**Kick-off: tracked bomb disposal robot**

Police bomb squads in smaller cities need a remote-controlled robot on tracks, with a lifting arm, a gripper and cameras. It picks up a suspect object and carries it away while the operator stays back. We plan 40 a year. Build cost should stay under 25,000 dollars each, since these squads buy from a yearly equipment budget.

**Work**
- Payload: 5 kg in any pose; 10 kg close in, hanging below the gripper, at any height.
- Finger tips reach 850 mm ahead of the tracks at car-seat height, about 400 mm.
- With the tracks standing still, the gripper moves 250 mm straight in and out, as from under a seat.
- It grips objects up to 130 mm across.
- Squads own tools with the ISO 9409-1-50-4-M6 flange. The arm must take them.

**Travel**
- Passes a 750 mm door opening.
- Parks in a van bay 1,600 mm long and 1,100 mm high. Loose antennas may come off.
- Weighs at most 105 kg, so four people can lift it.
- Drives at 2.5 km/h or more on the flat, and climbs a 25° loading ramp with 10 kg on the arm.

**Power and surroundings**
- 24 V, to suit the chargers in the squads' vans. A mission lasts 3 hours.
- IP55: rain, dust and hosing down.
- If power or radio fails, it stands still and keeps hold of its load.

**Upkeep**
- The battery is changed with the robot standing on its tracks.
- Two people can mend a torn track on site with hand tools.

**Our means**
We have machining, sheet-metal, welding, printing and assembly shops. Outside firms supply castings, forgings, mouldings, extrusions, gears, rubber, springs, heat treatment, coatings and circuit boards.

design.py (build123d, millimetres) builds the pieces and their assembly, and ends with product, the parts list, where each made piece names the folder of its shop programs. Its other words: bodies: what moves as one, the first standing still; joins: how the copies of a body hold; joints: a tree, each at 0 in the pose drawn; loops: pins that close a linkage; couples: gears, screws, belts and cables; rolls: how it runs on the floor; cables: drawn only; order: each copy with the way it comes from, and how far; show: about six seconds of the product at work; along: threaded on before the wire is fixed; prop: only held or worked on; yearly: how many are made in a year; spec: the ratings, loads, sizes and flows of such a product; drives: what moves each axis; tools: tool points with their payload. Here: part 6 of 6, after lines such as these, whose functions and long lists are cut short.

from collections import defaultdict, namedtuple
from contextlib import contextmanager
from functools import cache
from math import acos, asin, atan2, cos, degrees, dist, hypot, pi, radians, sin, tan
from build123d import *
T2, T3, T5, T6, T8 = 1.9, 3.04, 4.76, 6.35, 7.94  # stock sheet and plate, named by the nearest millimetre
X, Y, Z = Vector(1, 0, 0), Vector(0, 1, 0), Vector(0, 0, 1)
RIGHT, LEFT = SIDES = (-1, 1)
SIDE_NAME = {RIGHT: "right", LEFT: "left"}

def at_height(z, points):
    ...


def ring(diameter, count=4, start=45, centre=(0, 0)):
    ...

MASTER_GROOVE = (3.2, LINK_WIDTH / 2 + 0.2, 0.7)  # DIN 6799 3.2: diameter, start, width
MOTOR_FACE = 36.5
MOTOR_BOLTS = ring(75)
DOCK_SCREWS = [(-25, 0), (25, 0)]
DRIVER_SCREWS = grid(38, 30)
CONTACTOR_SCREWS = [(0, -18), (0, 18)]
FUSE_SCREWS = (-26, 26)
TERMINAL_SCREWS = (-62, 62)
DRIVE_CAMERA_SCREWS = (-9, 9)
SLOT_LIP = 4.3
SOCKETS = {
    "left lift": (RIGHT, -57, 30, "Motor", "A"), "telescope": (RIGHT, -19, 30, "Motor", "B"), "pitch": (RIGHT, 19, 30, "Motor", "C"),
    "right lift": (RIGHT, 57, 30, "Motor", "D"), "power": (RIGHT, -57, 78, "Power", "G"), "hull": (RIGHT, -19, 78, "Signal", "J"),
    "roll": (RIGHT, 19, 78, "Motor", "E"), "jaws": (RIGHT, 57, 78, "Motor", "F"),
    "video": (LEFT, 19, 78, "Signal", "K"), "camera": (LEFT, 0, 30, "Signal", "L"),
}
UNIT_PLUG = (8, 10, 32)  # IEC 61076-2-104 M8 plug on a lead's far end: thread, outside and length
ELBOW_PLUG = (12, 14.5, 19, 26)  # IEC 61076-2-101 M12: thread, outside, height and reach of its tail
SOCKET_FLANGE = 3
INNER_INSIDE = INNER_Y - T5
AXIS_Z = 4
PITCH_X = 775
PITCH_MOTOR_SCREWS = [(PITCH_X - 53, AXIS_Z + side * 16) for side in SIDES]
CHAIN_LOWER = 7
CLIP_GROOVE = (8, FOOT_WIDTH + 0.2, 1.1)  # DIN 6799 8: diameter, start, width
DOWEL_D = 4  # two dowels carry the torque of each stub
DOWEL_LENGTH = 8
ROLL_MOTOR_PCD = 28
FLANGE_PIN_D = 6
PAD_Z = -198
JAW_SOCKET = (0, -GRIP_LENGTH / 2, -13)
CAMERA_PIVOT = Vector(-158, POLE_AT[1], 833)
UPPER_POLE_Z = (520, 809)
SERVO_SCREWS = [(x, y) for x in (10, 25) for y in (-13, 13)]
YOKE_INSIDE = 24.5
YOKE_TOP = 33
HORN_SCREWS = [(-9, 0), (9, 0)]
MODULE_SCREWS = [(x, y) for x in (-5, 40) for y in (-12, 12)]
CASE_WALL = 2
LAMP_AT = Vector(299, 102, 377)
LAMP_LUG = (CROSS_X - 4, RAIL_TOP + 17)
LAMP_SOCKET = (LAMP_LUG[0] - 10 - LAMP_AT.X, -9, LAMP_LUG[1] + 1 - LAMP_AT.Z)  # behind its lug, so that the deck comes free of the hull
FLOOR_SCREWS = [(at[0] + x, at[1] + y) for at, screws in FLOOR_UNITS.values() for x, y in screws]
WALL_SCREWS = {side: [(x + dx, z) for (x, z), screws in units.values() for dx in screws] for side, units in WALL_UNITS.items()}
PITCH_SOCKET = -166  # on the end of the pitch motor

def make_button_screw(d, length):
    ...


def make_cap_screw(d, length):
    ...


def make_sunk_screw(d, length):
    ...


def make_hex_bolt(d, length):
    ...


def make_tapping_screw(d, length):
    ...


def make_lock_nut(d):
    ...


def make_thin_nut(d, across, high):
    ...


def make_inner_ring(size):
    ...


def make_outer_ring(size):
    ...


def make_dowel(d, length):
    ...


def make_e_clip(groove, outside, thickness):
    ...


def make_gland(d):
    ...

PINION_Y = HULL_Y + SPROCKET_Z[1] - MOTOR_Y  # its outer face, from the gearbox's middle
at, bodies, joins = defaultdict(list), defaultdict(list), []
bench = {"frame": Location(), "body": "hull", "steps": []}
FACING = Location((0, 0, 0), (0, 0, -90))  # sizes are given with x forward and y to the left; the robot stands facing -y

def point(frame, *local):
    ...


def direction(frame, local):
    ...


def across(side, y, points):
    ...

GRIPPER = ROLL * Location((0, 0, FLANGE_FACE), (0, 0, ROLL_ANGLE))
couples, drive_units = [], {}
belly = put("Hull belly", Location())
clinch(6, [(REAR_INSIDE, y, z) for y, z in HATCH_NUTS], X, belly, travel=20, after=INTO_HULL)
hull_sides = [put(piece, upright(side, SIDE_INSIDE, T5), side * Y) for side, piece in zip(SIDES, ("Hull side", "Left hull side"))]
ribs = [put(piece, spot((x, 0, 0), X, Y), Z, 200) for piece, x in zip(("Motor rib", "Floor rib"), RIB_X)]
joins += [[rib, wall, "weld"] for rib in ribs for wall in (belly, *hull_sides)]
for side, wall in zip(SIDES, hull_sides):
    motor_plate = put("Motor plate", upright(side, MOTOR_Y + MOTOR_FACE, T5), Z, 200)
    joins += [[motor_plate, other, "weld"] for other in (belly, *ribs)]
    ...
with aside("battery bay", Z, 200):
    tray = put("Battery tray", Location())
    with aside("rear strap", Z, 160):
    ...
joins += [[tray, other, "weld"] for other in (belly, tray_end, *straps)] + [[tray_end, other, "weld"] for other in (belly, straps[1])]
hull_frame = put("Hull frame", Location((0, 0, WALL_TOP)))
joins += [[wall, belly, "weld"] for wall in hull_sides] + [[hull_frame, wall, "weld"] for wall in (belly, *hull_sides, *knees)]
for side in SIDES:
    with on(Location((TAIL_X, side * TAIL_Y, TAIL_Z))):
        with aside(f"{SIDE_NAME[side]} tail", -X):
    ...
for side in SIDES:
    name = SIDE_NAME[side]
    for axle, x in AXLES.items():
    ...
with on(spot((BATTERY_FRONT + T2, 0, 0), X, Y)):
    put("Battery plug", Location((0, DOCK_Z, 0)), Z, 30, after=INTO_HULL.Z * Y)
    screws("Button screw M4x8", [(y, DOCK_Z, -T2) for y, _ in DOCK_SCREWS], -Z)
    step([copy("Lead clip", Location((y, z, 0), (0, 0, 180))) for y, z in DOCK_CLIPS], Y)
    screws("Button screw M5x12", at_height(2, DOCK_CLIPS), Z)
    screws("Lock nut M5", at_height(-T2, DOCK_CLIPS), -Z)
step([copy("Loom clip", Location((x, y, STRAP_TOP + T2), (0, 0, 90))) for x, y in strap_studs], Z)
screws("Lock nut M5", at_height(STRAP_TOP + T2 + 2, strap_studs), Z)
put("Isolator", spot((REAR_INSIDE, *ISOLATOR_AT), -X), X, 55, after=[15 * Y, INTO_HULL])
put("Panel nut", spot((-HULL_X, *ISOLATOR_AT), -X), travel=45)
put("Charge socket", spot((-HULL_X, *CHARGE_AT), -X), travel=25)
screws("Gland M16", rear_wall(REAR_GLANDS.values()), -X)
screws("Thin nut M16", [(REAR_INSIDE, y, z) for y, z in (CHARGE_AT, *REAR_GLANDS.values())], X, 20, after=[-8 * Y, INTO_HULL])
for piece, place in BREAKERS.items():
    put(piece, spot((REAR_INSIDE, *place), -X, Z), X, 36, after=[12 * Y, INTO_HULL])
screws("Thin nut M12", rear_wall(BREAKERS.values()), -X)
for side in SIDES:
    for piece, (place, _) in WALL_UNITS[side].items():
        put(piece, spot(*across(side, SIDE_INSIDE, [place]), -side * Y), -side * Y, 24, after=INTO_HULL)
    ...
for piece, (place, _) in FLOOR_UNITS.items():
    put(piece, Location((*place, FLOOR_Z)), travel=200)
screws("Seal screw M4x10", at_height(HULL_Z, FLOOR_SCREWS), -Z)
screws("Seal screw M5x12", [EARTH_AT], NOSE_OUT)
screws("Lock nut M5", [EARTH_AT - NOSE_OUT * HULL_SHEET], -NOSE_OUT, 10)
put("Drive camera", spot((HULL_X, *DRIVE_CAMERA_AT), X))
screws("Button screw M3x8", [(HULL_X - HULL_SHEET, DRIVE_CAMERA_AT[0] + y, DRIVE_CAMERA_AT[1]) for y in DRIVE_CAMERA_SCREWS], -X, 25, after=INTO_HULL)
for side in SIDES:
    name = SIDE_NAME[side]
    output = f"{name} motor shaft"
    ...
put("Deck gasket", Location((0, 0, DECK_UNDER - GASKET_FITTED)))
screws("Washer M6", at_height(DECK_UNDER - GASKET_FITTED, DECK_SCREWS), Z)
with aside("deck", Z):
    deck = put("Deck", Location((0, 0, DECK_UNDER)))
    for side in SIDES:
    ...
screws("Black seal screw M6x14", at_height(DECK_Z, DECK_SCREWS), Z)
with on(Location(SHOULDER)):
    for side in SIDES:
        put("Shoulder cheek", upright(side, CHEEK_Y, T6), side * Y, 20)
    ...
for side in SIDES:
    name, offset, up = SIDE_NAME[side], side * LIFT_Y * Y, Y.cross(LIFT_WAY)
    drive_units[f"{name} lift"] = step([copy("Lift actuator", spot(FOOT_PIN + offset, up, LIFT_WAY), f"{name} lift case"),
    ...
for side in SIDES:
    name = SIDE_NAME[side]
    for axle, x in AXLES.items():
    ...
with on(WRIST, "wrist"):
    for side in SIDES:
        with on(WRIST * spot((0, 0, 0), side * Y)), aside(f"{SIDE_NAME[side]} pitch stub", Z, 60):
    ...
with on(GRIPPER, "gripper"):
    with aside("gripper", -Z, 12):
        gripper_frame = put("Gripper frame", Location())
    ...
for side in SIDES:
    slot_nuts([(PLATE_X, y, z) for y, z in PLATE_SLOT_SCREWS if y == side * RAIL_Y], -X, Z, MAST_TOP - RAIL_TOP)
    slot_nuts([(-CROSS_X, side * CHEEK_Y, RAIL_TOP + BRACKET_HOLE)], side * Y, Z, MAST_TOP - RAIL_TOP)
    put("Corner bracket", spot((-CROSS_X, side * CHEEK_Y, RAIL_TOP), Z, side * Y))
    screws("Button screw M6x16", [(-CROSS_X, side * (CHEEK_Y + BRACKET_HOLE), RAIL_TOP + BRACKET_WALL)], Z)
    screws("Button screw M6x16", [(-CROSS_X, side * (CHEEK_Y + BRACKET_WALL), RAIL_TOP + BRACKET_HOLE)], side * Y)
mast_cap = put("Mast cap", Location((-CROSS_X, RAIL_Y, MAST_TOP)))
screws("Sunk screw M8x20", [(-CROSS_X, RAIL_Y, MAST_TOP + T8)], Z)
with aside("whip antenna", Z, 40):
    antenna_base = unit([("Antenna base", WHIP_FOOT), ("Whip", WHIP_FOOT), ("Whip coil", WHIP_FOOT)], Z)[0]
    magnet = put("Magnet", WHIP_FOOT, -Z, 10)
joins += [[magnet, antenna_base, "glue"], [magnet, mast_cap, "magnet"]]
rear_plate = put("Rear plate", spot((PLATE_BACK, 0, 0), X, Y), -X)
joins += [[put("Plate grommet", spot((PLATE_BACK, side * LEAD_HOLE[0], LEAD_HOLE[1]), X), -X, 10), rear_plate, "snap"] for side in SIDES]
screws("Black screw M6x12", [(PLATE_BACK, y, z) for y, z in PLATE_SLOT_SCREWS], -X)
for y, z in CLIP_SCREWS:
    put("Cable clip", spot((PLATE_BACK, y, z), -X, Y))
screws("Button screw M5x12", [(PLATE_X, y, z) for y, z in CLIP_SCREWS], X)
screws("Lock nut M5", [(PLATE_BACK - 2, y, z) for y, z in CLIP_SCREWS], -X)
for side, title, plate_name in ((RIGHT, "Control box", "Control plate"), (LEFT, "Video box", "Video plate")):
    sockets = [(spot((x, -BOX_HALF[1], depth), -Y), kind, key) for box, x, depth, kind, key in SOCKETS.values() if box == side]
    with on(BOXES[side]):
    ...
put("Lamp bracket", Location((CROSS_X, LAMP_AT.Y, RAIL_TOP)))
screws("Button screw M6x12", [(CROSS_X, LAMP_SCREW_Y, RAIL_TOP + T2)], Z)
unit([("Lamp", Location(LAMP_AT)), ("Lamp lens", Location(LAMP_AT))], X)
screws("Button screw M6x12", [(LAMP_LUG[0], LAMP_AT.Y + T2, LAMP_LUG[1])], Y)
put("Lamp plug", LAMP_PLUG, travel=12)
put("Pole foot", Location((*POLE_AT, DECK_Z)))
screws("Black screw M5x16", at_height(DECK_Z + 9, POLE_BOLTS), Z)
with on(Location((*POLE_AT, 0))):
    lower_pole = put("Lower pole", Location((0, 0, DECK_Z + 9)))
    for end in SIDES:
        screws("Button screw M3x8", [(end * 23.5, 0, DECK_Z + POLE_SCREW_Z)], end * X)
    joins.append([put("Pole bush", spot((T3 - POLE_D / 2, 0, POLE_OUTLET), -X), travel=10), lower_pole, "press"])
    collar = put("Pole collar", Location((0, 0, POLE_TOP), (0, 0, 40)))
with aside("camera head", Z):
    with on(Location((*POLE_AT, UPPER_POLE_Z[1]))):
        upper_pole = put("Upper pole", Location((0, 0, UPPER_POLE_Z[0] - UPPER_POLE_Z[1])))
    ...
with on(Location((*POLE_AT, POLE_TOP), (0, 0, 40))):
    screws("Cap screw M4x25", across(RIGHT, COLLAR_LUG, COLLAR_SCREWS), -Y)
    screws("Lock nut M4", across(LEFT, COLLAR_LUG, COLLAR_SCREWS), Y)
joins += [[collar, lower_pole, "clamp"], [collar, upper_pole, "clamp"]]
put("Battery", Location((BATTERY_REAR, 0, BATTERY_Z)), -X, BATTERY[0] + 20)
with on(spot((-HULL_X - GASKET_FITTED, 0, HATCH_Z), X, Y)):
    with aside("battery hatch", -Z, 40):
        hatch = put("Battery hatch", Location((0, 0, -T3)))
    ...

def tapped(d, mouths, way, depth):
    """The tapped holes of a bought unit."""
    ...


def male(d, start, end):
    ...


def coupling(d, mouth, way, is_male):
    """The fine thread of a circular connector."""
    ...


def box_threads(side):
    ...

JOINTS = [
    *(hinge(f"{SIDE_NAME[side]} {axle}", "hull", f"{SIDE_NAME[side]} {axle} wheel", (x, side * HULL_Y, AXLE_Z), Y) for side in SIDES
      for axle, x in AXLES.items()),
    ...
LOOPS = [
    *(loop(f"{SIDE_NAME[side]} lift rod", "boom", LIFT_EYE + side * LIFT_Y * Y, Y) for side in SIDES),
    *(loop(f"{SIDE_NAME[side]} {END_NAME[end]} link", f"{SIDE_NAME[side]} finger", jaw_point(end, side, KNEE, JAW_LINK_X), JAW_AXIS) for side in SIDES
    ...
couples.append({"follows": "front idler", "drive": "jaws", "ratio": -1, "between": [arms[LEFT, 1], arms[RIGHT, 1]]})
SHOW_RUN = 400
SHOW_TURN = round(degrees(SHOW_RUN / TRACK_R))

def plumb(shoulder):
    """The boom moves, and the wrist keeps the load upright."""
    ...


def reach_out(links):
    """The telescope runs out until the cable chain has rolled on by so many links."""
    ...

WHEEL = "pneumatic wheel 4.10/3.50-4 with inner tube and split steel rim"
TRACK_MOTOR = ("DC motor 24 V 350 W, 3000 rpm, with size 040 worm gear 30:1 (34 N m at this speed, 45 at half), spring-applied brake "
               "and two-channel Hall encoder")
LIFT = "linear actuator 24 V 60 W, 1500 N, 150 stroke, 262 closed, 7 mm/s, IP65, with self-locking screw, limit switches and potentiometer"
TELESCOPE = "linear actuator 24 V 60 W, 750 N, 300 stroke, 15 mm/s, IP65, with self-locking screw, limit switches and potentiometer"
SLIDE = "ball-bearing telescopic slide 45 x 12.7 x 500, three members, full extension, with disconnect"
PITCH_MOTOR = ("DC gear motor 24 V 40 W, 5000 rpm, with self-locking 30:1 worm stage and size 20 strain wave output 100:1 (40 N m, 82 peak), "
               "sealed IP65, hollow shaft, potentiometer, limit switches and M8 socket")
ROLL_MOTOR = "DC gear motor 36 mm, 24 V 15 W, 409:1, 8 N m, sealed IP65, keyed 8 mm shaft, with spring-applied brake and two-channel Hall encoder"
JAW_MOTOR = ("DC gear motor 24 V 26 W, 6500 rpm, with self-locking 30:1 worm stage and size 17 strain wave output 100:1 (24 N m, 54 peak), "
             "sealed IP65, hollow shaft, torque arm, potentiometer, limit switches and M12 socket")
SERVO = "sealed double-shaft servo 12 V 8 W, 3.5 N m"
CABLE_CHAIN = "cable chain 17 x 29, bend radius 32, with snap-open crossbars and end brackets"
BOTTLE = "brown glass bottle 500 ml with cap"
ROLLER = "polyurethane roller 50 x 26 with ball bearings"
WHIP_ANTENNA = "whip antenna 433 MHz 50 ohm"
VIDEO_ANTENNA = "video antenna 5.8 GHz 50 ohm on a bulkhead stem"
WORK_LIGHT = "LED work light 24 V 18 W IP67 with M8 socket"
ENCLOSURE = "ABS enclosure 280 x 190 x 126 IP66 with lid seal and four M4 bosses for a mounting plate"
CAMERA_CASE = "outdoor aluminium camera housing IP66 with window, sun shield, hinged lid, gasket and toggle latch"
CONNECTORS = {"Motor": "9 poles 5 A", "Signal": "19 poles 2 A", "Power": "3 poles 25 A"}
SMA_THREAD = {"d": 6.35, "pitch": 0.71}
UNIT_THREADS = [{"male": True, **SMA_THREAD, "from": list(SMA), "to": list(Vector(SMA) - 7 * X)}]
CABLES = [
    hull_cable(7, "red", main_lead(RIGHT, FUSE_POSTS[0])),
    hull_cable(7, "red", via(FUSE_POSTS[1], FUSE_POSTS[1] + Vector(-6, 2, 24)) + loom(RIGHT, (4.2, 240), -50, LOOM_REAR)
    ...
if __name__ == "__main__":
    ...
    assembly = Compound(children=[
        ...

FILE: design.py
        *[place * make_e_clip(CLIP_GROOVE[0], 16, 1) for place in at["E-clip"]],  # E-clip
        *[place * make_e_clip(MASTER_GROOVE[0], 7, 0.6) for place in at["Master clip"]],  # Master clip
        at["Dowel 10x40"][0] * make_dowel(10, 40),  # Dowel 10x40-1
        at["Dowel 6x12"][0] * make_dowel(FLANGE_PIN_D, 12),  # Dowel 6x12-1
        *[place * make_dowel(DOWEL_D, DOWEL_LENGTH) for place in at["Dowel 4x8"]],  # Dowel 4x8
        *[place * make_gland(12) for place in at["Gland M12"]],  # Gland M12
        *[place * make_gland(16) for place in at["Gland M16"]],  # Gland M16
        *[place * make_thin_nut(12, 18, 6) for place in at["Thin nut M12"]],  # Thin nut M12
        *[place * make_thin_nut(16, 24, 8) for place in at["Thin nut M16"]],  # Thin nut M16
        *[place * make_outer_ring("6204") for place in at["Bearing 6204 outer"]],  # Bearing 6204 outer
        *[place * make_inner_ring("6204") for place in at["Bearing 6204 inner"]],  # Bearing 6204 inner
        *[place * make_outer_ring("6004") for place in at["Bearing 6004 outer"]],  # Bearing 6004 outer
        *[place * make_inner_ring("6004") for place in at["Bearing 6004 inner"]],  # Bearing 6004 inner
        *[place * make_outer_ring("6003") for place in at["Bearing 6003 outer"]],  # Bearing 6003 outer
        *[place * make_inner_ring("6003") for place in at["Bearing 6003 inner"]],  # Bearing 6003 inner
        *[place * make_outer_ring("6802") for place in at["Bearing 6802 outer"]],  # Bearing 6802 outer
        *[place * make_inner_ring("6802") for place in at["Bearing 6802 inner"]],  # Bearing 6802 inner
        *[place * make_button_screw(5, 16) for place in at["Black screw M5x16"]],  # Black screw M5x16
        *[place * make_button_screw(5, 8) for place in at["Black screw M5x8"]],  # Black screw M5x8
        *[place * make_button_screw(6, 12) for place in at["Black screw M6x12"]],  # Black screw M6x12
        *[place * make_button_screw(4, 10) for place in at["Black seal screw M4x10"]],  # Black seal screw M4x10
        *[place * make_button_screw(5, 8) for place in at["Black seal screw M5x8"]],  # Black seal screw M5x8
        *[place * make_button_screw(5, 14) for place in at["Black seal screw M5x14"]],  # Black seal screw M5x14
        *[place * make_button_screw(6, 14) for place in at["Black seal screw M6x14"]],  # Black seal screw M6x14
        *[place * make_button_screw(3, 6) for place in at["Button screw M3x6"]],  # Button screw M3x6
        *[place * make_button_screw(3, 8) for place in at["Button screw M3x8"]],  # Button screw M3x8
        *[place * make_button_screw(4, 6) for place in at["Button screw M4x6"]],  # Button screw M4x6
        *[place * make_button_screw(4, 8) for place in at["Button screw M4x8"]],  # Button screw M4x8
        *[place * make_button_screw(4, 10) for place in at["Button screw M4x10"]],  # Button screw M4x10
        *[place * make_button_screw(4, 12) for place in at["Button screw M4x12"]],  # Button screw M4x12
        at["Button screw M5x6"][0] * make_button_screw(5, 6),  # Button screw M5x6-1
        *[place * make_button_screw(5, 8) for place in at["Button screw M5x8"]],  # Button screw M5x8
        *[place * make_button_screw(5, 10) for place in at["Button screw M5x10"]],  # Button screw M5x10
        *[place * make_button_screw(5, 12) for place in at["Button screw M5x12"]],  # Button screw M5x12
        *[place * make_button_screw(5, 16) for place in at["Button screw M5x16"]],  # Button screw M5x16
        *[place * make_button_screw(5, 25) for place in at["Button screw M5x25"]],  # Button screw M5x25
        *[place * make_button_screw(6, 12) for place in at["Button screw M6x12"]],  # Button screw M6x12
        *[place * make_button_screw(6, 16) for place in at["Button screw M6x16"]],  # Button screw M6x16
        *[place * make_button_screw(6, 20) for place in at["Button screw M6x20"]],  # Button screw M6x20
        *[place * make_button_screw(8, 16) for place in at["Button screw M8x16"]],  # Button screw M8x16
        *[place * make_button_screw(8, 90) for place in at["Button screw M8x90"]],  # Button screw M8x90
        *[place * make_cap_screw(4, 12) for place in at["Cap screw M4x12"]],  # Cap screw M4x12
        *[place * make_cap_screw(4, 25) for place in at["Cap screw M4x25"]],  # Cap screw M4x25
        *[place * make_cap_screw(5, 30) for place in at["Cap screw M5x30"]],  # Cap screw M5x30
        *[place * make_cap_screw(6, 12) for place in at["Cap screw M6x12"]],  # Cap screw M6x12
        *[place * make_cap_screw(8, 40) for place in at["Cap screw M8x40"]],  # Cap screw M8x40
        *[place * make_hex_bolt(6, 16) for place in at["Hex bolt M6x16"]],  # Hex bolt M6x16
        *[place * make_hex_bolt(6, 45) for place in at["Hex bolt M6x45"]],  # Hex bolt M6x45
        *[place * make_hex_bolt(8, 16) for place in at["Hex bolt M8x16"]],  # Hex bolt M8x16
        *[place * make_hex_bolt(8, 35) for place in at["Hex bolt M8x35"]],  # Hex bolt M8x35
        *[place * make_lock_nut(4) for place in at["Lock nut M4"]],  # Lock nut M4
        *[place * make_lock_nut(5) for place in at["Lock nut M5"]],  # Lock nut M5
        *[place * make_lock_nut(6) for place in at["Lock nut M6"]],  # Lock nut M6
        *[place * make_lock_nut(8) for place in at["Lock nut M8"]],  # Lock nut M8
        *[place * make_button_screw(4, 10) for place in at["Seal screw M4x10"]],  # Seal screw M4x10
        at["Seal screw M5x12"][0] * make_button_screw(5, 12),  # Seal screw M5x12-1
        *[place * make_button_screw(6, 12) for place in at["Seal screw M6x12"]],  # Seal screw M6x12
        *[place * make_button_screw(6, 16) for place in at["Seal screw M6x16"]],  # Seal screw M6x16
        *[place * make_button_screw(6, 25) for place in at["Seal screw M6x25"]],  # Seal screw M6x25
        *[place * make_button_screw(8, 55) for place in at["Seal screw M8x55"]],  # Seal screw M8x55
        *[place * make_sunk_screw(3, 8) for place in at["Sunk screw M3x8"]],  # Sunk screw M3x8
        *[place * make_sunk_screw(3, 10) for place in at["Sunk screw M3x10"]],  # Sunk screw M3x10
        *[place * make_sunk_screw(4, 12) for place in at["Sunk screw M4x12"]],  # Sunk screw M4x12
        *[place * make_sunk_screw(5, 8) for place in at["Sunk screw M5x8"]],  # Sunk screw M5x8
        *[place * make_sunk_screw(5, 12) for place in at["Sunk screw M5x12"]],  # Sunk screw M5x12
        *[place * make_sunk_screw(6, 25) for place in at["Sunk screw M6x25"]],  # Sunk screw M6x25
        at["Sunk screw M8x20"][0] * make_sunk_screw(8, 20),  # Sunk screw M8x20-1
        *[place * make_tapping_screw(3.5, 9.5) for place in at["Tapping screw 3.5x9.5"]],  # Tapping screw 3.5x9.5
    ])

product = {
    "name": "Tracked EOD robot with telescopic arm",
    "yearly": 40,
    "pieces": {
        "Hull belly": {"folder": "hull_belly", "material": "aluminium 5052-H32", "finish": "black paint"},
        "Hull side": {"folder": "hull_side", "material": "aluminium 5052-H32", "finish": "black paint"},
        "Left hull side": {"folder": "left_hull_side", "material": "aluminium 5052-H32", "finish": "black paint"},
        "Hull frame": {"folder": "hull_frame", "material": "aluminium 5052-H32", "finish": "black paint"},
        "Floor rib": {"folder": "floor_rib", "material": "aluminium 5052-H32", "finish": "black paint"},
        "Motor rib": {"folder": "motor_rib", "material": "aluminium 5052-H32", "finish": "black paint"},
        "Motor clamp": {"folder": "motor_clamp", "material": "stainless steel 304", "finish": "stainless steel"},
        "Tail doubler": {"folder": "tail_doubler", "material": "aluminium 5052-H32", "finish": "black paint"},
        "Tail knee": {"folder": "tail_knee", "material": "aluminium 5052-H32", "finish": "black paint"},
        "Motor plate": {"folder": "motor_plate", "material": "aluminium 5052-H32", "finish": "black paint"},
        "Front rider mount": {"folder": "front_rider_mount", "material": "aluminium 5052-H32", "finish": "black paint"},
        "Rear rider mount": {"folder": "rear_rider_mount", "material": "aluminium 5052-H32", "finish": "black paint"},
        "Deck gasket": {"folder": "deck_gasket", "material": "foam", "finish": "black rubber"},
        "Deck": {"folder": "deck", "material": "aluminium 6061-T6", "finish": "black paint"},
        "Service cover": {"folder": "service_cover", "material": "aluminium 6061-T6", "finish": "black paint"},
        "Service gasket": {"folder": "service_gasket", "material": "foam", "finish": "black rubber"},
        "Axle housing": {"folder": "axle_housing", "material": "aluminium 6061-T6", "finish": "#141416 anodised"},
        "Axle": {"folder": "axle", "material": "steel C45", "finish": "zinc steel"},
        "Axle spacer": {"folder": "axle_spacer", "material": "aluminium 6061-T6", "finish": "aluminium"},
        "Sprocket ring": {"folder": "sprocket_ring", "material": "aluminium 6061-T6", "finish": "aluminium"},
        "Rear spacer": {"folder": "rear_spacer", "material": "aluminium 6061-T6", "finish": "aluminium"},
        "Wheel hub": {"folder": "wheel_hub", "material": "aluminium 6061-T6", "finish": "#c8a24c anodised"},
        "Housing gasket": {"folder": "housing_gasket", "material": "rubber NBR", "finish": "black rubber"},
        "Wheel washer": {"folder": "wheel_washer", "material": "aluminium 6061-T6", "finish": "aluminium"},
        "Axle washer": {"folder": "axle_washer", "material": "stainless steel 304", "finish": "stainless steel"},
        "Rider nut": {"folder": "rider_nut", "material": "stainless steel 304", "finish": "stainless steel"},
        "Battery hatch": {"folder": "battery_hatch", "material": "aluminium 5052-H32", "finish": "black paint"},
        "Hatch gasket": {"folder": "hatch_gasket", "material": "foam", "finish": "black rubber"},
        "Battery tray": {"folder": "battery_tray", "material": "aluminium 5052-H32", "finish": "black paint"},
        "Tray end": {"folder": "tray_end", "material": "aluminium 5052-H32", "finish": "black paint"},
        "Battery strap": {"folder": "battery_strap", "material": "aluminium 5052-H32", "finish": "black paint"},
        "Battery pad": {"folder": "battery_pad", "material": "foam", "finish": "black rubber"},
        "Track link": {"folder": "track_link", "material": "PA6-GF30", "finish": "#1c1c1e plastic"},
        "Track tread": {"folder": "track_tread", "material": "TPU", "finish": "#1c1c1e rubber"},
        "Track pin": {"folder": "track_pin", "material": "stainless steel 304", "finish": "stainless steel"},
        "Master pin": {"folder": "master_pin", "material": "stainless steel 303", "finish": "stainless steel"},
        "Track guide": {"folder": "track_guide", "material": "stainless spring steel 301", "finish": "stainless steel"},
        "Deck rail": {"folder": "deck_rail", "material": "aluminium 6063-T6", "finish": "#141416 anodised"},
        "Front rail": {"folder": "front_rail", "material": "aluminium 6063-T6", "finish": "#141416 anodised"},
        "Rear rail": {"folder": "rear_rail", "material": "aluminium 6063-T6", "finish": "#141416 anodised"},
        "Upright": {"folder": "upright", "material": "aluminium 6063-T6", "finish": "#141416 anodised"},
        "Mast": {"folder": "mast", "material": "aluminium 6063-T6", "finish": "#141416 anodised"},
        "Mast cap": {"folder": "mast_cap", "material": "mild steel S235", "finish": "black paint"},
        "Rear plate": {"folder": "rear_plate", "material": "aluminium 6061-T6", "finish": "black paint"},
        "Tail arm": {"folder": "tail_arm", "material": "aluminium 6061-T6", "finish": "black paint"},
        "Tail plate": {"folder": "tail_plate", "material": "aluminium 6061-T6", "finish": "black paint"},
        "Tail gusset": {"folder": "tail_gusset", "material": "aluminium 6061-T6", "finish": "black paint"},
        "Lamp bracket": {"folder": "lamp_bracket", "material": "stainless steel 304", "finish": "stainless steel"},
        "Shoulder cheek": {"folder": "shoulder_cheek", "material": "aluminium 6061-T6", "finish": "black paint"},
        "Shoulder block": {"folder": "shoulder_block", "material": "aluminium 6061-T6", "finish": "#141416 anodised"},
        "Right sole": {"folder": "right_sole", "material": "aluminium 6061-T6", "finish": "#141416 anodised"},
        "Left sole": {"folder": "left_sole", "material": "aluminium 6061-T6", "finish": "#141416 anodised"},
        "Shoulder spacer": {"folder": "shoulder_spacer", "material": "aluminium 6061-T6", "finish": "aluminium"},
        "Right gusset": {"folder": "right_gusset", "material": "stainless steel 304", "finish": "stainless steel"},
        "Left gusset": {"folder": "left_gusset", "material": "stainless steel 304", "finish": "stainless steel"},
        "Shoulder shaft": {"folder": "shoulder_shaft", "material": "stainless steel 303", "finish": "stainless steel"},
        "Shoulder ring": {"folder": "shoulder_ring", "material": "stainless steel 303", "finish": "stainless steel"},
        "Pivot tube": {"folder": "pivot_tube", "material": "aluminium 6061-T6", "finish": "#141416 anodised"},
        "Lift shaft": {"folder": "lift_shaft", "material": "alloy steel 42CrMo4", "finish": "zinc steel"},
        "Actuator foot": {"folder": "actuator_foot", "material": "aluminium 6061-T6", "finish": "aluminium"},
        "Foot pin": {"folder": "foot_pin", "material": "stainless steel 303", "finish": "stainless steel"},
        "Right boom side": {"folder": "right_boom_side", "material": "aluminium 6061-T6", "finish": "black paint"},
        "Left boom side": {"folder": "left_boom_side", "material": "aluminium 6061-T6", "finish": "black paint"},
        "Boom bar": {"folder": "boom_bar", "material": "aluminium 6061-T6", "finish": "#141416 anodised"},
        "Boom top": {"folder": "boom_top", "material": "aluminium 6061-T6", "finish": "black paint"},
        "Boom bottom": {"folder": "boom_bottom", "material": "aluminium 6061-T6", "finish": "black paint"},
        "Right inner side": {"folder": "right_inner_side", "material": "aluminium 6061-T6", "finish": "black paint"},
        "Left inner side": {"folder": "left_inner_side", "material": "aluminium 6061-T6", "finish": "black paint"},
        "Inner bar": {"folder": "inner_bar", "material": "aluminium 6061-T6", "finish": "#141416 anodised"},
        "Inner top": {"folder": "inner_top", "material": "aluminium 6061-T6", "finish": "black paint"},
        "Inner bottom": {"folder": "inner_bottom", "material": "aluminium 6061-T6", "finish": "black paint"},
        "Boom anchor": {"folder": "boom_anchor", "material": "aluminium 6061-T6", "finish": "aluminium"},
        "Anchor pin": {"folder": "anchor_pin", "material": "stainless steel 303", "finish": "stainless steel"},
        "Rod anchor": {"folder": "rod_anchor", "material": "aluminium 6061-T6", "finish": "aluminium"},
        "Pitch stub": {"folder": "pitch_stub", "material": "stainless steel 303", "finish": "stainless steel"},
        "Wrist side": {"folder": "wrist_side", "material": "aluminium 6061-T6", "finish": "black paint"},
        "Left wrist side": {"folder": "left_wrist_side", "material": "aluminium 6061-T6", "finish": "black paint"},
        "Wrist front": {"folder": "wrist_front", "material": "aluminium 6061-T6", "finish": "black paint"},
        "Wrist back": {"folder": "wrist_back", "material": "aluminium 6061-T6", "finish": "black paint"},
        "Wrist post": {"folder": "wrist_post", "material": "aluminium 6061-T6", "finish": "#141416 anodised"},
        "Short wrist post": {"folder": "short_wrist_post", "material": "aluminium 6061-T6", "finish": "#141416 anodised"},
        "Wrist floor": {"folder": "wrist_floor", "material": "aluminium 6061-T6", "finish": "aluminium"},
        "Roll housing": {"folder": "roll_housing", "material": "aluminium 6061-T6", "finish": "aluminium"},
        "Roll spacer": {"folder": "roll_spacer", "material": "aluminium 6061-T6", "finish": "aluminium"},
        "Roll shaft": {"folder": "roll_shaft", "material": "stainless steel 303", "finish": "stainless steel"},
        "Roll motor plate": {"folder": "roll_motor_plate", "material": "aluminium 6061-T6", "finish": "aluminium"},
        "Gripper frame": {"folder": "gripper_frame", "material": "aluminium 6061-T6", "finish": "aluminium"},
        "Flange pilot": {"folder": "flange_pilot", "material": "aluminium 6061-T6", "finish": "aluminium"},
        "Jaw stub": {"folder": "jaw_stub", "material": "alloy steel 42CrMo4", "finish": "zinc steel"},
        "Drive arm": {"folder": "drive_arm", "material": "aluminium 6061-T6", "finish": "grey anodised aluminium"},
        "Idle arm": {"folder": "idle_arm", "material": "aluminium 6061-T6", "finish": "grey anodised aluminium"},
        "Jaw link": {"folder": "jaw_link", "material": "aluminium 6061-T6", "finish": "aluminium"},
        "Finger": {"folder": "finger", "material": "aluminium 6061-T6", "finish": "aluminium"},
        "Pad carrier": {"folder": "pad_carrier", "material": "aluminium 5052-H32", "finish": "aluminium"},
        "Pad plate": {"folder": "pad_plate", "material": "aluminium 6061-T6", "finish": "aluminium"},
        "Pad rubber": {"folder": "pad_rubber", "material": "rubber NBR", "finish": "black rubber"},
        "Link block": {"folder": "link_block", "material": "aluminium 6061-T6", "finish": "aluminium"},
        "Pivot bush": {"folder": "pivot_bush", "material": "phosphor bronze", "finish": "nickel"},
        "Idler spacer": {"folder": "idler_spacer", "material": "aluminium 6061-T6", "finish": "aluminium"},
        "Pole foot": {"folder": "pole_foot", "material": "aluminium 6061-T6", "finish": "#141416 anodised"},
        "Lower pole": {"folder": "lower_pole", "material": "aluminium 6061-T6", "finish": "#141416 anodised"},
        "Upper pole": {"folder": "upper_pole", "material": "aluminium 6061-T6", "finish": "#141416 anodised"},
        "Pole plug": {"folder": "pole_plug", "material": "aluminium 6061-T6", "finish": "#141416 anodised"},
        "Pole collar": {"folder": "pole_collar", "material": "PA12", "finish": "black plastic"},
        "Tilt base": {"folder": "tilt_base", "material": "aluminium 6061-T6", "finish": "black paint"},

        "Tilt yoke": {"folder": "tilt_yoke", "material": "aluminium 5052-H32", "finish": "black paint"},
        "Controller board": {"folder": "controller_board", "material": "FR4", "finish": "green plastic"},
        "Control plate": {"folder": "control_plate", "material": "aluminium 5052-H32", "finish": "aluminium"},
        "Video plate": {"folder": "video_plate", "material": "aluminium 5052-H32", "finish": "aluminium"},
        "Tyre": {"bought": WHEEL, "finish": "#26262a rubber", "material": "rubber NR", "grams": 1050},
        "Rim": {"bought": WHEEL, "finish": "brass", "material": "mild steel S235", "grams": 480},
        "Axle seal": {"bought": "radial shaft seal 25x47x7", "finish": "black rubber", "material": "rubber NBR", "grams": 18},
        "Key": {"bought": "parallel key DIN 6885 A 6x6x22", "finish": "steel", "material": "steel C45"},
        "Sprocket": {"bought": "sprocket 06B-1, 18 teeth, hub turned to 34 x 25, bore 20 with keyway", "finish": "blackened steel",
                     "material": "steel C45"},
        "Drive sprocket": {"bought": "sprocket 08B-1, 18 teeth, hub turned to 34 x 25, bore 20 with keyway", "finish": "blackened steel",
                           "material": "steel C45"},
        "Pinion": {"bought": "sprocket 08B-1, 11 teeth, hub 30 x 25, bore 18 with keyway", "finish": "blackened steel", "material": "steel C45"},
        "Pinion washer": {"bought": "mudguard washer 5.3 x 18 x 1.2", "finish": "stainless steel", "material": "stainless steel 304"},
        "Shaft washer": {"bought": "mudguard washer 6.4 x 25 x 1.5", "finish": "stainless steel", "material": "stainless steel 304"},
        "Axle chain": {"bought": "roller chain 06B-1, 80 links, with connecting link", "finish": "steel", "material": "steel C45", "grams": 310},
        "Motor chain": {"bought": "roller chain 08B-1, 38 links, with connecting link", "finish": "steel", "material": "steel C45", "grams": 333},
        "Chain rider": {"bought": "round chain rider 30 x 25 for 06B-1, with steel sleeve 8", "finish": "black plastic", "material": "acetal (POM)"},
        "Track motor": {"bought": TRACK_MOTOR, "finish": "#3a5a8c paint", "grams": 4600,
                        "threads": [thread for side in SIDES for thread in tapped(6, across(side, MOTOR_FACE, MOTOR_BOLTS), -side * Y, 11)]},
        "Track motor shaft": {"bought": TRACK_MOTOR, "finish": "steel", "grams": 400, "threads": tapped(6, [(0, 0, PINION_Y - 0.5)], -Z, 14)},
        "Lift actuator": {"bought": LIFT, "finish": "aluminium", "grams": 1000},
        "Lift rod": {"bought": LIFT, "finish": "aluminium", "grams": 150},
        "Telescope actuator": {"bought": TELESCOPE, "finish": "aluminium", "grams": 1150},
        "Telescope rod": {"bought": TELESCOPE, "finish": "aluminium", "grams": 250},
        "Slide channel": {"bought": SLIDE, "finish": "blackened steel", "material": "mild steel S235", "grams": 400},
        "Slide rail": {"bought": SLIDE, "finish": "#c9c2a8 paint", "material": "mild steel S235", "grams": 260},
        "Pitch motor": {"bought": PITCH_MOTOR, "finish": "#303032 paint", "grams": 1550,
                        "threads": [thread for side in SIDES
                                    for thread in tapped(5, [(x - PITCH_X, side * INNER_INSIDE, z - AXIS_Z) for x, z in PITCH_MOTOR_SCREWS],
                                        -side * Y, 12)] + coupling(UNIT_PLUG[0], (PITCH_SOCKET, 0, 0), -X, True)},
        "Pitch output": {"bought": PITCH_MOTOR, "finish": "steel", "grams": 150},
        "Pitch cover": {"bought": PITCH_MOTOR, "finish": "zinc steel", "grams": 6},
        "Roll motor": {"bought": ROLL_MOTOR, "finish": "steel", "grams": 520, "threads": tapped(3, at_height(0, ring(ROLL_MOTOR_PCD)), Z, 8)},
        "Roll output": {"bought": ROLL_MOTOR, "finish": "steel", "grams": 15},
        "Home sensor": {"bought": "inductive proximity sensor 4 x 25, 10 to 30 V, range 1.5, IP67", "finish": "stainless steel", "grams": 3},
        "Jaw motor": {"bought": JAW_MOTOR, "finish": "zinc steel", "grams": 730, "threads": coupling(ELBOW_PLUG[0], JAW_SOCKET, -Y, True)},
        "Jaw output": {"bought": JAW_MOTOR, "finish": "steel", "grams": 40},
        "Jaw bearing": {"bought": "flanged plain bearing 10x12x5", "finish": "#d8cfa0 plastic", "material": "acetal (POM)"},
        "Tilt servo": {"bought": SERVO, "finish": "black plastic", "grams": 75,
                       "threads": tapped(3, at_height(UPPER_POLE_Z[1] + T3 - CAMERA_PIVOT.Z, SERVO_SCREWS), Z, 8)},
        "Servo horns": {"bought": SERVO, "finish": "aluminium", "grams": 15,
                        "threads": tapped(5, [(0, -YOKE_INSIDE, 0)], Y, 10) + tapped(5, [(0, YOKE_INSIDE, 0)], -Y, 10) + tapped(3,
                            across(LEFT, YOKE_INSIDE, HORN_SCREWS), -Y, 4.3)},
        "Outer chain link": {"bought": CABLE_CHAIN, "finish": "#222224 plastic", "material": "PA6"},
        "Inner chain link": {"bought": CABLE_CHAIN, "finish": "#222224 plastic", "material": "PA6"},
        "Chain bracket": {"bought": CABLE_CHAIN, "finish": "#222224 plastic", "material": "PA6"},
        "Tail roller": {"bought": ROLLER, "finish": "#b01820 plastic", "material": "TPU", "grams": 55},
        "Roller core": {"bought": ROLLER, "finish": "steel", "grams": 30},
        "Battery": {"bought": "lithium battery pack 24 V 40 Ah with protection board, SMBus charge gauge, thermistor, 80 A fuse and touch-proof outlet",
                    "finish": "#2a62b8 plastic", "grams": 8000},
        "Battery plug": {"bought": "floating drawer connector, 2 poles 80 A and 3 signal poles", "finish": "#c0281e plastic", "material": "PC",
                         "grams": 50, "threads": tapped(4, at_height(0, DOCK_SCREWS), Z, 8)},
        "Track driver": {"bought": "dual motor driver 24 V 2 x 32 A", "finish": "#8a1c1c paint", "grams": 220,
                         "threads": tapped(4, at_height(0, DRIVER_SCREWS), Z, 8)},
        "Contactor": {"bought": "DC contactor 100 A, coil 24 V 4 W", "finish": "black plastic", "grams": 190,
                      "threads": tapped(4, at_height(0, CONTACTOR_SCREWS), Z, 8)},
        "Return diode": {"bought": "Schottky diode module 100 V 80 A with insulated base", "finish": "black plastic", "grams": 35,
                         "threads": tapped(4, at_height(0, CONTACTOR_SCREWS), Z, 8)},
        "Fuse": {"bought": "fuse 60 A 32 V in a bolt-down holder", "finish": "black plastic", "grams": 70,
                 "threads": tapped(4, [(x, 0, 0) for x in FUSE_SCREWS], Z, 8)},
        "Minus bar": {"bought": "busbar 100 A with two studs", "finish": "black plastic", "grams": 60,
                      "threads": tapped(4, [(x, 0, 0) for x in FUSE_SCREWS], Z, 8)},
        "Arm breaker": {"bought": "thermal circuit breaker 32 V 15 A, M12 panel mount IP66", "finish": "black plastic", "grams": 20,
                        "threads": male(12, 0, 10)},
        "Logic breaker": {"bought": "thermal circuit breaker 32 V 5 A, M12 panel mount IP66", "finish": "black plastic", "grams": 20,
                        "threads": male(12, 0, 10)},
        "Charge breaker": {"bought": "thermal circuit breaker 32 V 10 A, M12 panel mount IP66", "finish": "black plastic", "grams": 20,
                        "threads": male(12, 0, 10)},
        "Terminal strip": {"bought": "terminal strip, 13 double-deck ways, 24 V 32 A",
                           "finish": "grey plastic", "grams": 140, "threads": tapped(4, [(x, 0, 0) for x in TERMINAL_SCREWS], Z, 8)},
        "Isolator": {"bought": "battery isolator switch 24 V 100 A, 22 mm panel mount IP65", "finish": "#c0281e plastic", "grams": 110,
                     "threads": male(22, 0, 14)},
        "Charge socket": {"bought": "charging socket 24 V 10 A, M16 with cap IP67", "finish": "nickel", "grams": 25, "threads": male(16, 0, -13)},
        "Stop button": {"bought": "latching emergency stop button 24 V 6 A, 22 mm IP65", "finish": "#c0281e plastic", "grams": 45,
                        "threads": male(22, 0, -12)},
        "Panel nut": {"bought": "panel nut M22x1.5", "finish": "black plastic", "material": "PA6", "threads": tapped(22, [(0, 0, 0)], Z, 5)},
        **{f"{kind} socket {key}": {"bought": f"push-pull panel socket M16 IP67, {CONNECTORS[kind]}, keyed {key}", "finish": "black plastic",
                                    "grams": 7, "threads": male(16, 0, -8) + male(12, 3, 11)} for *_, kind, key in SOCKETS.values()},
        **{f"{kind} plug {key}": {"bought": f"push-pull cable plug IP67, {CONNECTORS[kind]}, keyed {key}", "finish": "black plastic",
                                  "grams": 12, "threads": tapped(12, [(0, 0, 3)], Z, 9)} for *_, kind, key in SOCKETS.values()},
        "Unit plug": {"bought": "circular cable plug M8 IP67, 8 poles", "finish": "black plastic", "grams": 6,
                      "threads": coupling(UNIT_PLUG[0], (0, 0, 0), Z, False)},
        "Head socket": {"bought": "circular socket M8 IP67, 8 poles, with flying leads", "finish": "nickel", "grams": 4,
                        "threads": coupling(UNIT_PLUG[0], (0, 0, SOCKET_FLANGE), Z, True)},
        "Wrist socket": {"bought": "circular panel socket M12 IP67, 12 poles, with flying leads", "finish": "nickel", "grams": 12,
                         "threads": male(12, 0, -11) + coupling(ELBOW_PLUG[0], (0, 0, SOCKET_FLANGE), Z, True)},
        "Wrist plug": {"bought": "circular elbow plug M12 IP67, 12 poles", "finish": "black plastic", "grams": 14,
                       "threads": coupling(ELBOW_PLUG[0], (0, 0, 0), Z, False)},
        "Control box": {"bought": ENCLOSURE, "finish": "#3c3c3e plastic", "material": "ABS", "grams": 620, "threads": box_threads(RIGHT)},
        "Control box lid": {"bought": ENCLOSURE, "finish": "#3c3c3e plastic", "material": "ABS", "grams": 240},
        "Video box": {"bought": ENCLOSURE, "finish": "#3c3c3e plastic", "material": "ABS", "grams": 620, "threads": box_threads(LEFT)},
        "Video box lid": {"bought": ENCLOSURE, "finish": "#3c3c3e plastic", "material": "ABS", "grams": 240},
        "Radio modem": {"bought": "radio modem 433 MHz, 12 V 3 W", "finish": "aluminium", "grams": 110, "threads": UNIT_THREADS},
        "Video transmitter": {"bought": "video transmitter 5.8 GHz, 12 V 5 W", "finish": "aluminium", "grams": 110, "threads": UNIT_THREADS},
        "Video switch": {"bought": "two-channel video switch 12 V 1 W", "finish": "aluminium", "grams": 80},
        "Antenna plug": {"bought": "SMA crimp plug 50 ohm", "finish": "brass", "grams": 3,
                         "threads": [{"male": False, **SMA_THREAD, "from": [0, 0, -5], "to": [0, 0, 0.6]}]},
        "Cable clip": {"bought": "P-clip 4 mm", "finish": "black plastic", "material": "PA6"},
        "Lead clip": {"bought": "P-clip 7 mm", "finish": "black plastic", "material": "PA6"},
        "Loom clip": {"bought": "P-clip 16 mm", "finish": "black plastic", "material": "PA6"},
        "Magnet": {"bought": "MAGNET 25x4"},
        "Antenna base": {"bought": WHIP_ANTENNA, "finish": "black plastic", "grams": 25},
        "Whip": {"bought": WHIP_ANTENNA, "finish": "stainless steel", "grams": 7},
        "Whip coil": {"bought": WHIP_ANTENNA, "finish": "black plastic", "grams": 4},
        "Puck stem": {"bought": VIDEO_ANTENNA, "finish": "#8c1c1c plastic", "grams": 14, "threads": male(12, 0, -10)},
        "Puck": {"bought": VIDEO_ANTENNA, "finish": "#c8c8c8 plastic", "grams": 8},
        "Lamp": {"bought": WORK_LIGHT, "finish": "black paint", "grams": 330,
                 "threads": tapped(6, [(LAMP_LUG[0] - LAMP_AT.X, 0, LAMP_LUG[1] - LAMP_AT.Z)], -Y, 13) + coupling(UNIT_PLUG[0], LAMP_SOCKET, -X, True)},
        "Lamp lens": {"bought": WORK_LIGHT, "finish": "white plastic", "grams": 30},
        "Lamp plug": {"bought": "circular cable plug M8 IP67, 3 poles", "finish": "black plastic", "grams": 6,
                      "threads": coupling(UNIT_PLUG[0], (0, 0, 0), Z, False)},
        "Drive camera": {"bought": "sealed driving camera 12 V 1 W with base gasket", "finish": "#303032 paint", "grams": 30,
                         "threads": tapped(3, [(x, 0, 0) for x in DRIVE_CAMERA_SCREWS], Z, 8)},
        "Camera module": {"bought": "sealed HD zoom camera block 12 V 4 W IP67 with VISCA serial port and screw terminals",
                          "finish": "black plastic", "grams": 260, "threads": tapped(4, at_height(YOKE_TOP + CASE_WALL, MODULE_SCREWS), Z, 9)},
        "Camera tub": {"bought": CAMERA_CASE, "finish": "#e4e4e2 paint", "material": "aluminium A380"},
        "Camera lid": {"bought": CAMERA_CASE, "finish": "#e4e4e2 paint", "material": "aluminium A380"},
        "Sun shield": {"bought": CAMERA_CASE, "finish": "white paint", "material": "aluminium 5052-H32"},
        "Camera window": {"bought": CAMERA_CASE, "finish": "clear", "material": "glass"},
        "Housing latch": {"bought": CAMERA_CASE, "finish": "stainless steel", "material": "stainless steel 304"},
        "Bottle": {"bought": BOTTLE, "finish": "#3a2012 plastic", "material": "glass", "grams": 295, "prop": True},
        "Bottle cap": {"bought": BOTTLE, "finish": "#c89a5c plastic", "material": "PP", "grams": 5, "prop": True},
        "Corner bracket": {"bought": "die-cast corner bracket 40 x 40 for 8 slots", "finish": "aluminium", "material": "aluminium A380"},
        "Slot nut": {"bought": "T-slot nut M6 for 8 slots", "finish": "zinc steel", "material": "mild steel S235",
                     "threads": tapped(6, [(0, 0, -1)], -Z, SLOT_LIP + 4.5)},
        "Cable bush": {"bought": "snap bush 9 x 8", "finish": "black plastic", "material": "PA6"},
        "Pole bush": {"bought": "snap bush 12 x 11", "finish": "black plastic", "material": "PA6"},
        "Grommet": {"bought": "rubber grommet 11 x 15", "finish": "black rubber", "material": "rubber EPDM"},
        "Plate grommet": {"bought": "rubber grommet 32 x 38", "finish": "black rubber", "material": "rubber EPDM"},
        "Cable saddle": {"bought": "screw-on cable saddle with tie", "finish": "black plastic", "material": "PA6"},
        "Washer M5": {"bought": "ISO7089 M5", "finish": "stainless steel"},
        "Washer M6": {"bought": "ISO7089 M6", "finish": "stainless steel"},
        "Clinch nut M4": {"bought": "CLINCH M4"},
        "Clinch nut M5": {"bought": "CLINCH M5"},
        "Clinch nut M6": {"bought": "CLINCH M6"},
        "Standoff M3x8": {"bought": "STANDOFF M3x8"},
        "Stud M5x12": {"bought": "STUD M5x12"},
        "Torque pin": {"bought": "clevis pin 10 x 86 with groove for DIN 6799 8", "finish": "stainless steel", "material": "stainless steel 303"},
        "E-clip": {"bought": "DIN6799 8"},
        "Master clip": {"bought": "DIN6799 3.2", "finish": "stainless steel"},
        "Dowel 10x40": {"bought": "ISO2338 10x40"},
        "Dowel 6x12": {"bought": "ISO2338 6x12"},
        "Dowel 4x8": {"bought": "ISO2338 4x8", "finish": "blackened steel"},
        "Gland M12": {"bought": "GLAND M12", "finish": "black plastic", "material": "PA6"},
        "Gland M16": {"bought": "GLAND M16", "finish": "black plastic", "material": "PA6"},
        "Thin nut M12": {"bought": "ISO4035 M12x1.5"},
        "Thin nut M16": {"bought": "ISO4035 M16x1.5"},
        "Bearing 6204 outer": {"bought": "BEARING 6204", "grams": 76},
        "Bearing 6204 inner": {"bought": "BEARING 6204", "grams": 30},
        "Bearing 6004 outer": {"bought": "BEARING 6004", "grams": 48},
        "Bearing 6004 inner": {"bought": "BEARING 6004", "grams": 21},
        "Bearing 6003 outer": {"bought": "BEARING 6003", "grams": 27},
        "Bearing 6003 inner": {"bought": "BEARING 6003", "grams": 12},
        "Bearing 6802 outer": {"bought": "BEARING 6802", "grams": 5},
        "Bearing 6802 inner": {"bought": "BEARING 6802", "grams": 2.4},
        "Black screw M5x16": {"bought": "ISO7380 M5x16", "finish": "blackened steel"},
        "Black screw M5x8": {"bought": "ISO7380 M5x8", "finish": "blackened steel"},
        "Black screw M6x12": {"bought": "ISO7380 M6x12", "finish": "blackened steel"},
        "Black seal screw M4x10": {"bought": "ISO7380 M4x10 sealing", "finish": "blackened steel"},
        "Black seal screw M5x8": {"bought": "ISO7380 M5x8 sealing", "finish": "blackened steel"},
        "Black seal screw M5x14": {"bought": "ISO7380 M5x14 sealing", "finish": "blackened steel"},
        "Black seal screw M6x14": {"bought": "ISO7380 M6x14 sealing", "finish": "blackened steel"},
        "Button screw M3x6": {"bought": "ISO7380 M3x6", "finish": "stainless steel"},
        "Button screw M3x8": {"bought": "ISO7380 M3x8", "finish": "stainless steel"},
        "Button screw M4x6": {"bought": "ISO7380 M4x6", "finish": "stainless steel"},
        "Button screw M4x8": {"bought": "ISO7380 M4x8", "finish": "stainless steel"},
        "Button screw M4x10": {"bought": "ISO7380 M4x10", "finish": "stainless steel"},
        "Button screw M4x12": {"bought": "ISO7380 M4x12", "finish": "stainless steel"},
        "Button screw M5x6": {"bought": "ISO7380 M5x6", "finish": "stainless steel"},
        "Button screw M5x8": {"bought": "ISO7380 M5x8", "finish": "stainless steel"},
        "Button screw M5x10": {"bought": "ISO7380 M5x10", "finish": "stainless steel"},
        "Button screw M5x12": {"bought": "ISO7380 M5x12", "finish": "stainless steel"},
        "Button screw M5x16": {"bought": "ISO7380 M5x16", "finish": "stainless steel"},
        "Button screw M5x25": {"bought": "ISO7380 M5x25", "finish": "stainless steel"},
        "Button screw M6x12": {"bought": "ISO7380 M6x12", "finish": "stainless steel"},
        "Button screw M6x16": {"bought": "ISO7380 M6x16", "finish": "stainless steel"},
        "Button screw M6x20": {"bought": "ISO7380 M6x20", "finish": "stainless steel"},
        "Button screw M8x16": {"bought": "ISO7380 M8x16", "finish": "stainless steel"},
        "Button screw M8x90": {"bought": "ISO7380 M8x90", "finish": "stainless steel"},
        "Cap screw M4x12": {"bought": "ISO4762 M4x12", "finish": "stainless steel"},
        "Cap screw M4x25": {"bought": "ISO4762 M4x25", "finish": "stainless steel"},
        "Cap screw M5x30": {"bought": "ISO4762 M5x30", "finish": "stainless steel"},
        "Cap screw M6x12": {"bought": "ISO4762 M6x12", "finish": "stainless steel"},
        "Cap screw M8x40": {"bought": "ISO4762 M8x40", "finish": "stainless steel"},
        "Hex bolt M6x16": {"bought": "ISO4017 M6x16", "finish": "zinc steel"},
        "Hex bolt M6x45": {"bought": "ISO4017 M6x45", "finish": "zinc steel"},
        "Hex bolt M8x16": {"bought": "ISO4017 M8x16", "finish": "zinc steel"},
        "Hex bolt M8x35": {"bought": "ISO4017 M8x35", "finish": "zinc steel"},
        "Lock nut M4": {"bought": "ISO10511 M4", "finish": "stainless steel"},
        "Lock nut M5": {"bought": "ISO7040 M5", "finish": "stainless steel"},
        "Lock nut M6": {"bought": "ISO7040 M6", "finish": "stainless steel"},
        "Lock nut M8": {"bought": "ISO7040 M8", "finish": "stainless steel"},
        "Seal screw M4x10": {"bought": "ISO7380 M4x10 sealing", "finish": "stainless steel"},
        "Seal screw M5x12": {"bought": "ISO7380 M5x12 sealing", "finish": "stainless steel"},
        "Seal screw M6x12": {"bought": "ISO7380 M6x12 sealing", "finish": "stainless steel"},
        "Seal screw M6x16": {"bought": "ISO7380 M6x16 sealing", "finish": "stainless steel"},
        "Seal screw M6x25": {"bought": "ISO7380 M6x25 sealing", "finish": "stainless steel"},
        "Seal screw M8x55": {"bought": "ISO7380 M8x55 sealing", "finish": "stainless steel"},
        "Sunk screw M3x8": {"bought": "ISO10642 M3x8", "finish": "blackened steel"},
        "Sunk screw M3x10": {"bought": "ISO10642 M3x10", "finish": "blackened steel"},
        "Sunk screw M4x12": {"bought": "ISO10642 M4x12", "finish": "blackened steel"},
        "Sunk screw M5x8": {"bought": "ISO10642 M5x8", "finish": "blackened steel"},
        "Sunk screw M5x12": {"bought": "ISO10642 M5x12", "finish": "blackened steel"},
        "Sunk screw M6x25": {"bought": "ISO10642 M6x25", "finish": "blackened steel"},
        "Sunk screw M8x20": {"bought": "ISO10642 M8x20", "finish": "blackened steel"},
        "Tapping screw 3.5x9.5": {"bought": "TAPPING 3.5x9.5", "finish": "stainless steel"},
    },
    "bodies": dict(bodies),
    "joins": joins,
    "joints": JOINTS,
    "loops": LOOPS,
    "couples": couples,
    "drives": [
        *({"joint": f"{name} front", "by": drive_units[name], "rated": 40, "peak": 70, "speed": 365, "brake": True} for name in SIDE_NAME.values()),
        # With the power off, self-locking screws hold shoulder and telescope, self-locking worms hold pitch and jaws, and a brake holds the roll
        {"joint": "shoulder", "by": drive_units["right lift"], "rated": 300, "peak": 420, "speed": 3.3},
        {"joint": "telescope", "by": drive_units["telescope"], "rated": 750, "peak": 1050, "speed": 15},
        {"joint": "wrist pitch", "by": drive_units["pitch"], "rated": 40, "peak": 75, "speed": 10},
        {"joint": "gripper roll", "by": drive_units["roll"], "rated": 8, "peak": 11.5, "speed": 45, "brake": True},
        {"joint": "jaws", "by": drive_units["jaws"], "rated": 20, "peak": 28, "speed": 13},
        {"joint": "camera tilt", "by": drive_units["camera"], "rated": 2, "peak": 3.5, "speed": 15},
    ],
    "tools": [{"on": gripper_frame, "at": point(FACING * GRIPPER, 0, 0, PAD_Z), "payload_kg": 5}],
    "rolls": {"along": direction(FACING, X), "wheels": []},  # the tyres drive the tracks by friction, and only these touch the floor
    "cables": CABLES,
    "order": bench["steps"],
    "show": [
        {"move": {**plumb(30), "camera tilt": 30}, "seconds": 1.3},
        {"move": {**plumb(30), "roll": SHOW_RUN, "right front": SHOW_TURN, "left front": SHOW_TURN}, "seconds": 1.3},
        *(reach_out(links) for links in range(1, CHAIN_LOWER)),
        {"move": {**plumb(-4), "camera tilt": -5}, "seconds": 1.3},
        {"move": {**plumb(-4), "jaws": 45}, "seconds": 0.8},
    ],
    "spec": {
        "grams": 80000, "volts": 24, "ip": 55, "run_hours": 3, "mates": [["Roll shaft-1", "PCD 50"]],
        # 10 kg with the boom drawn in and the gripper hanging, as it can at every height; 5 kg in any pose
        "loads": [{"on": gripper_frame, "newtons": 100, "way": [0, 0, -1], "at": point(FACING * GRIPPER, 0, 0, PAD_Z)}],
    },
}
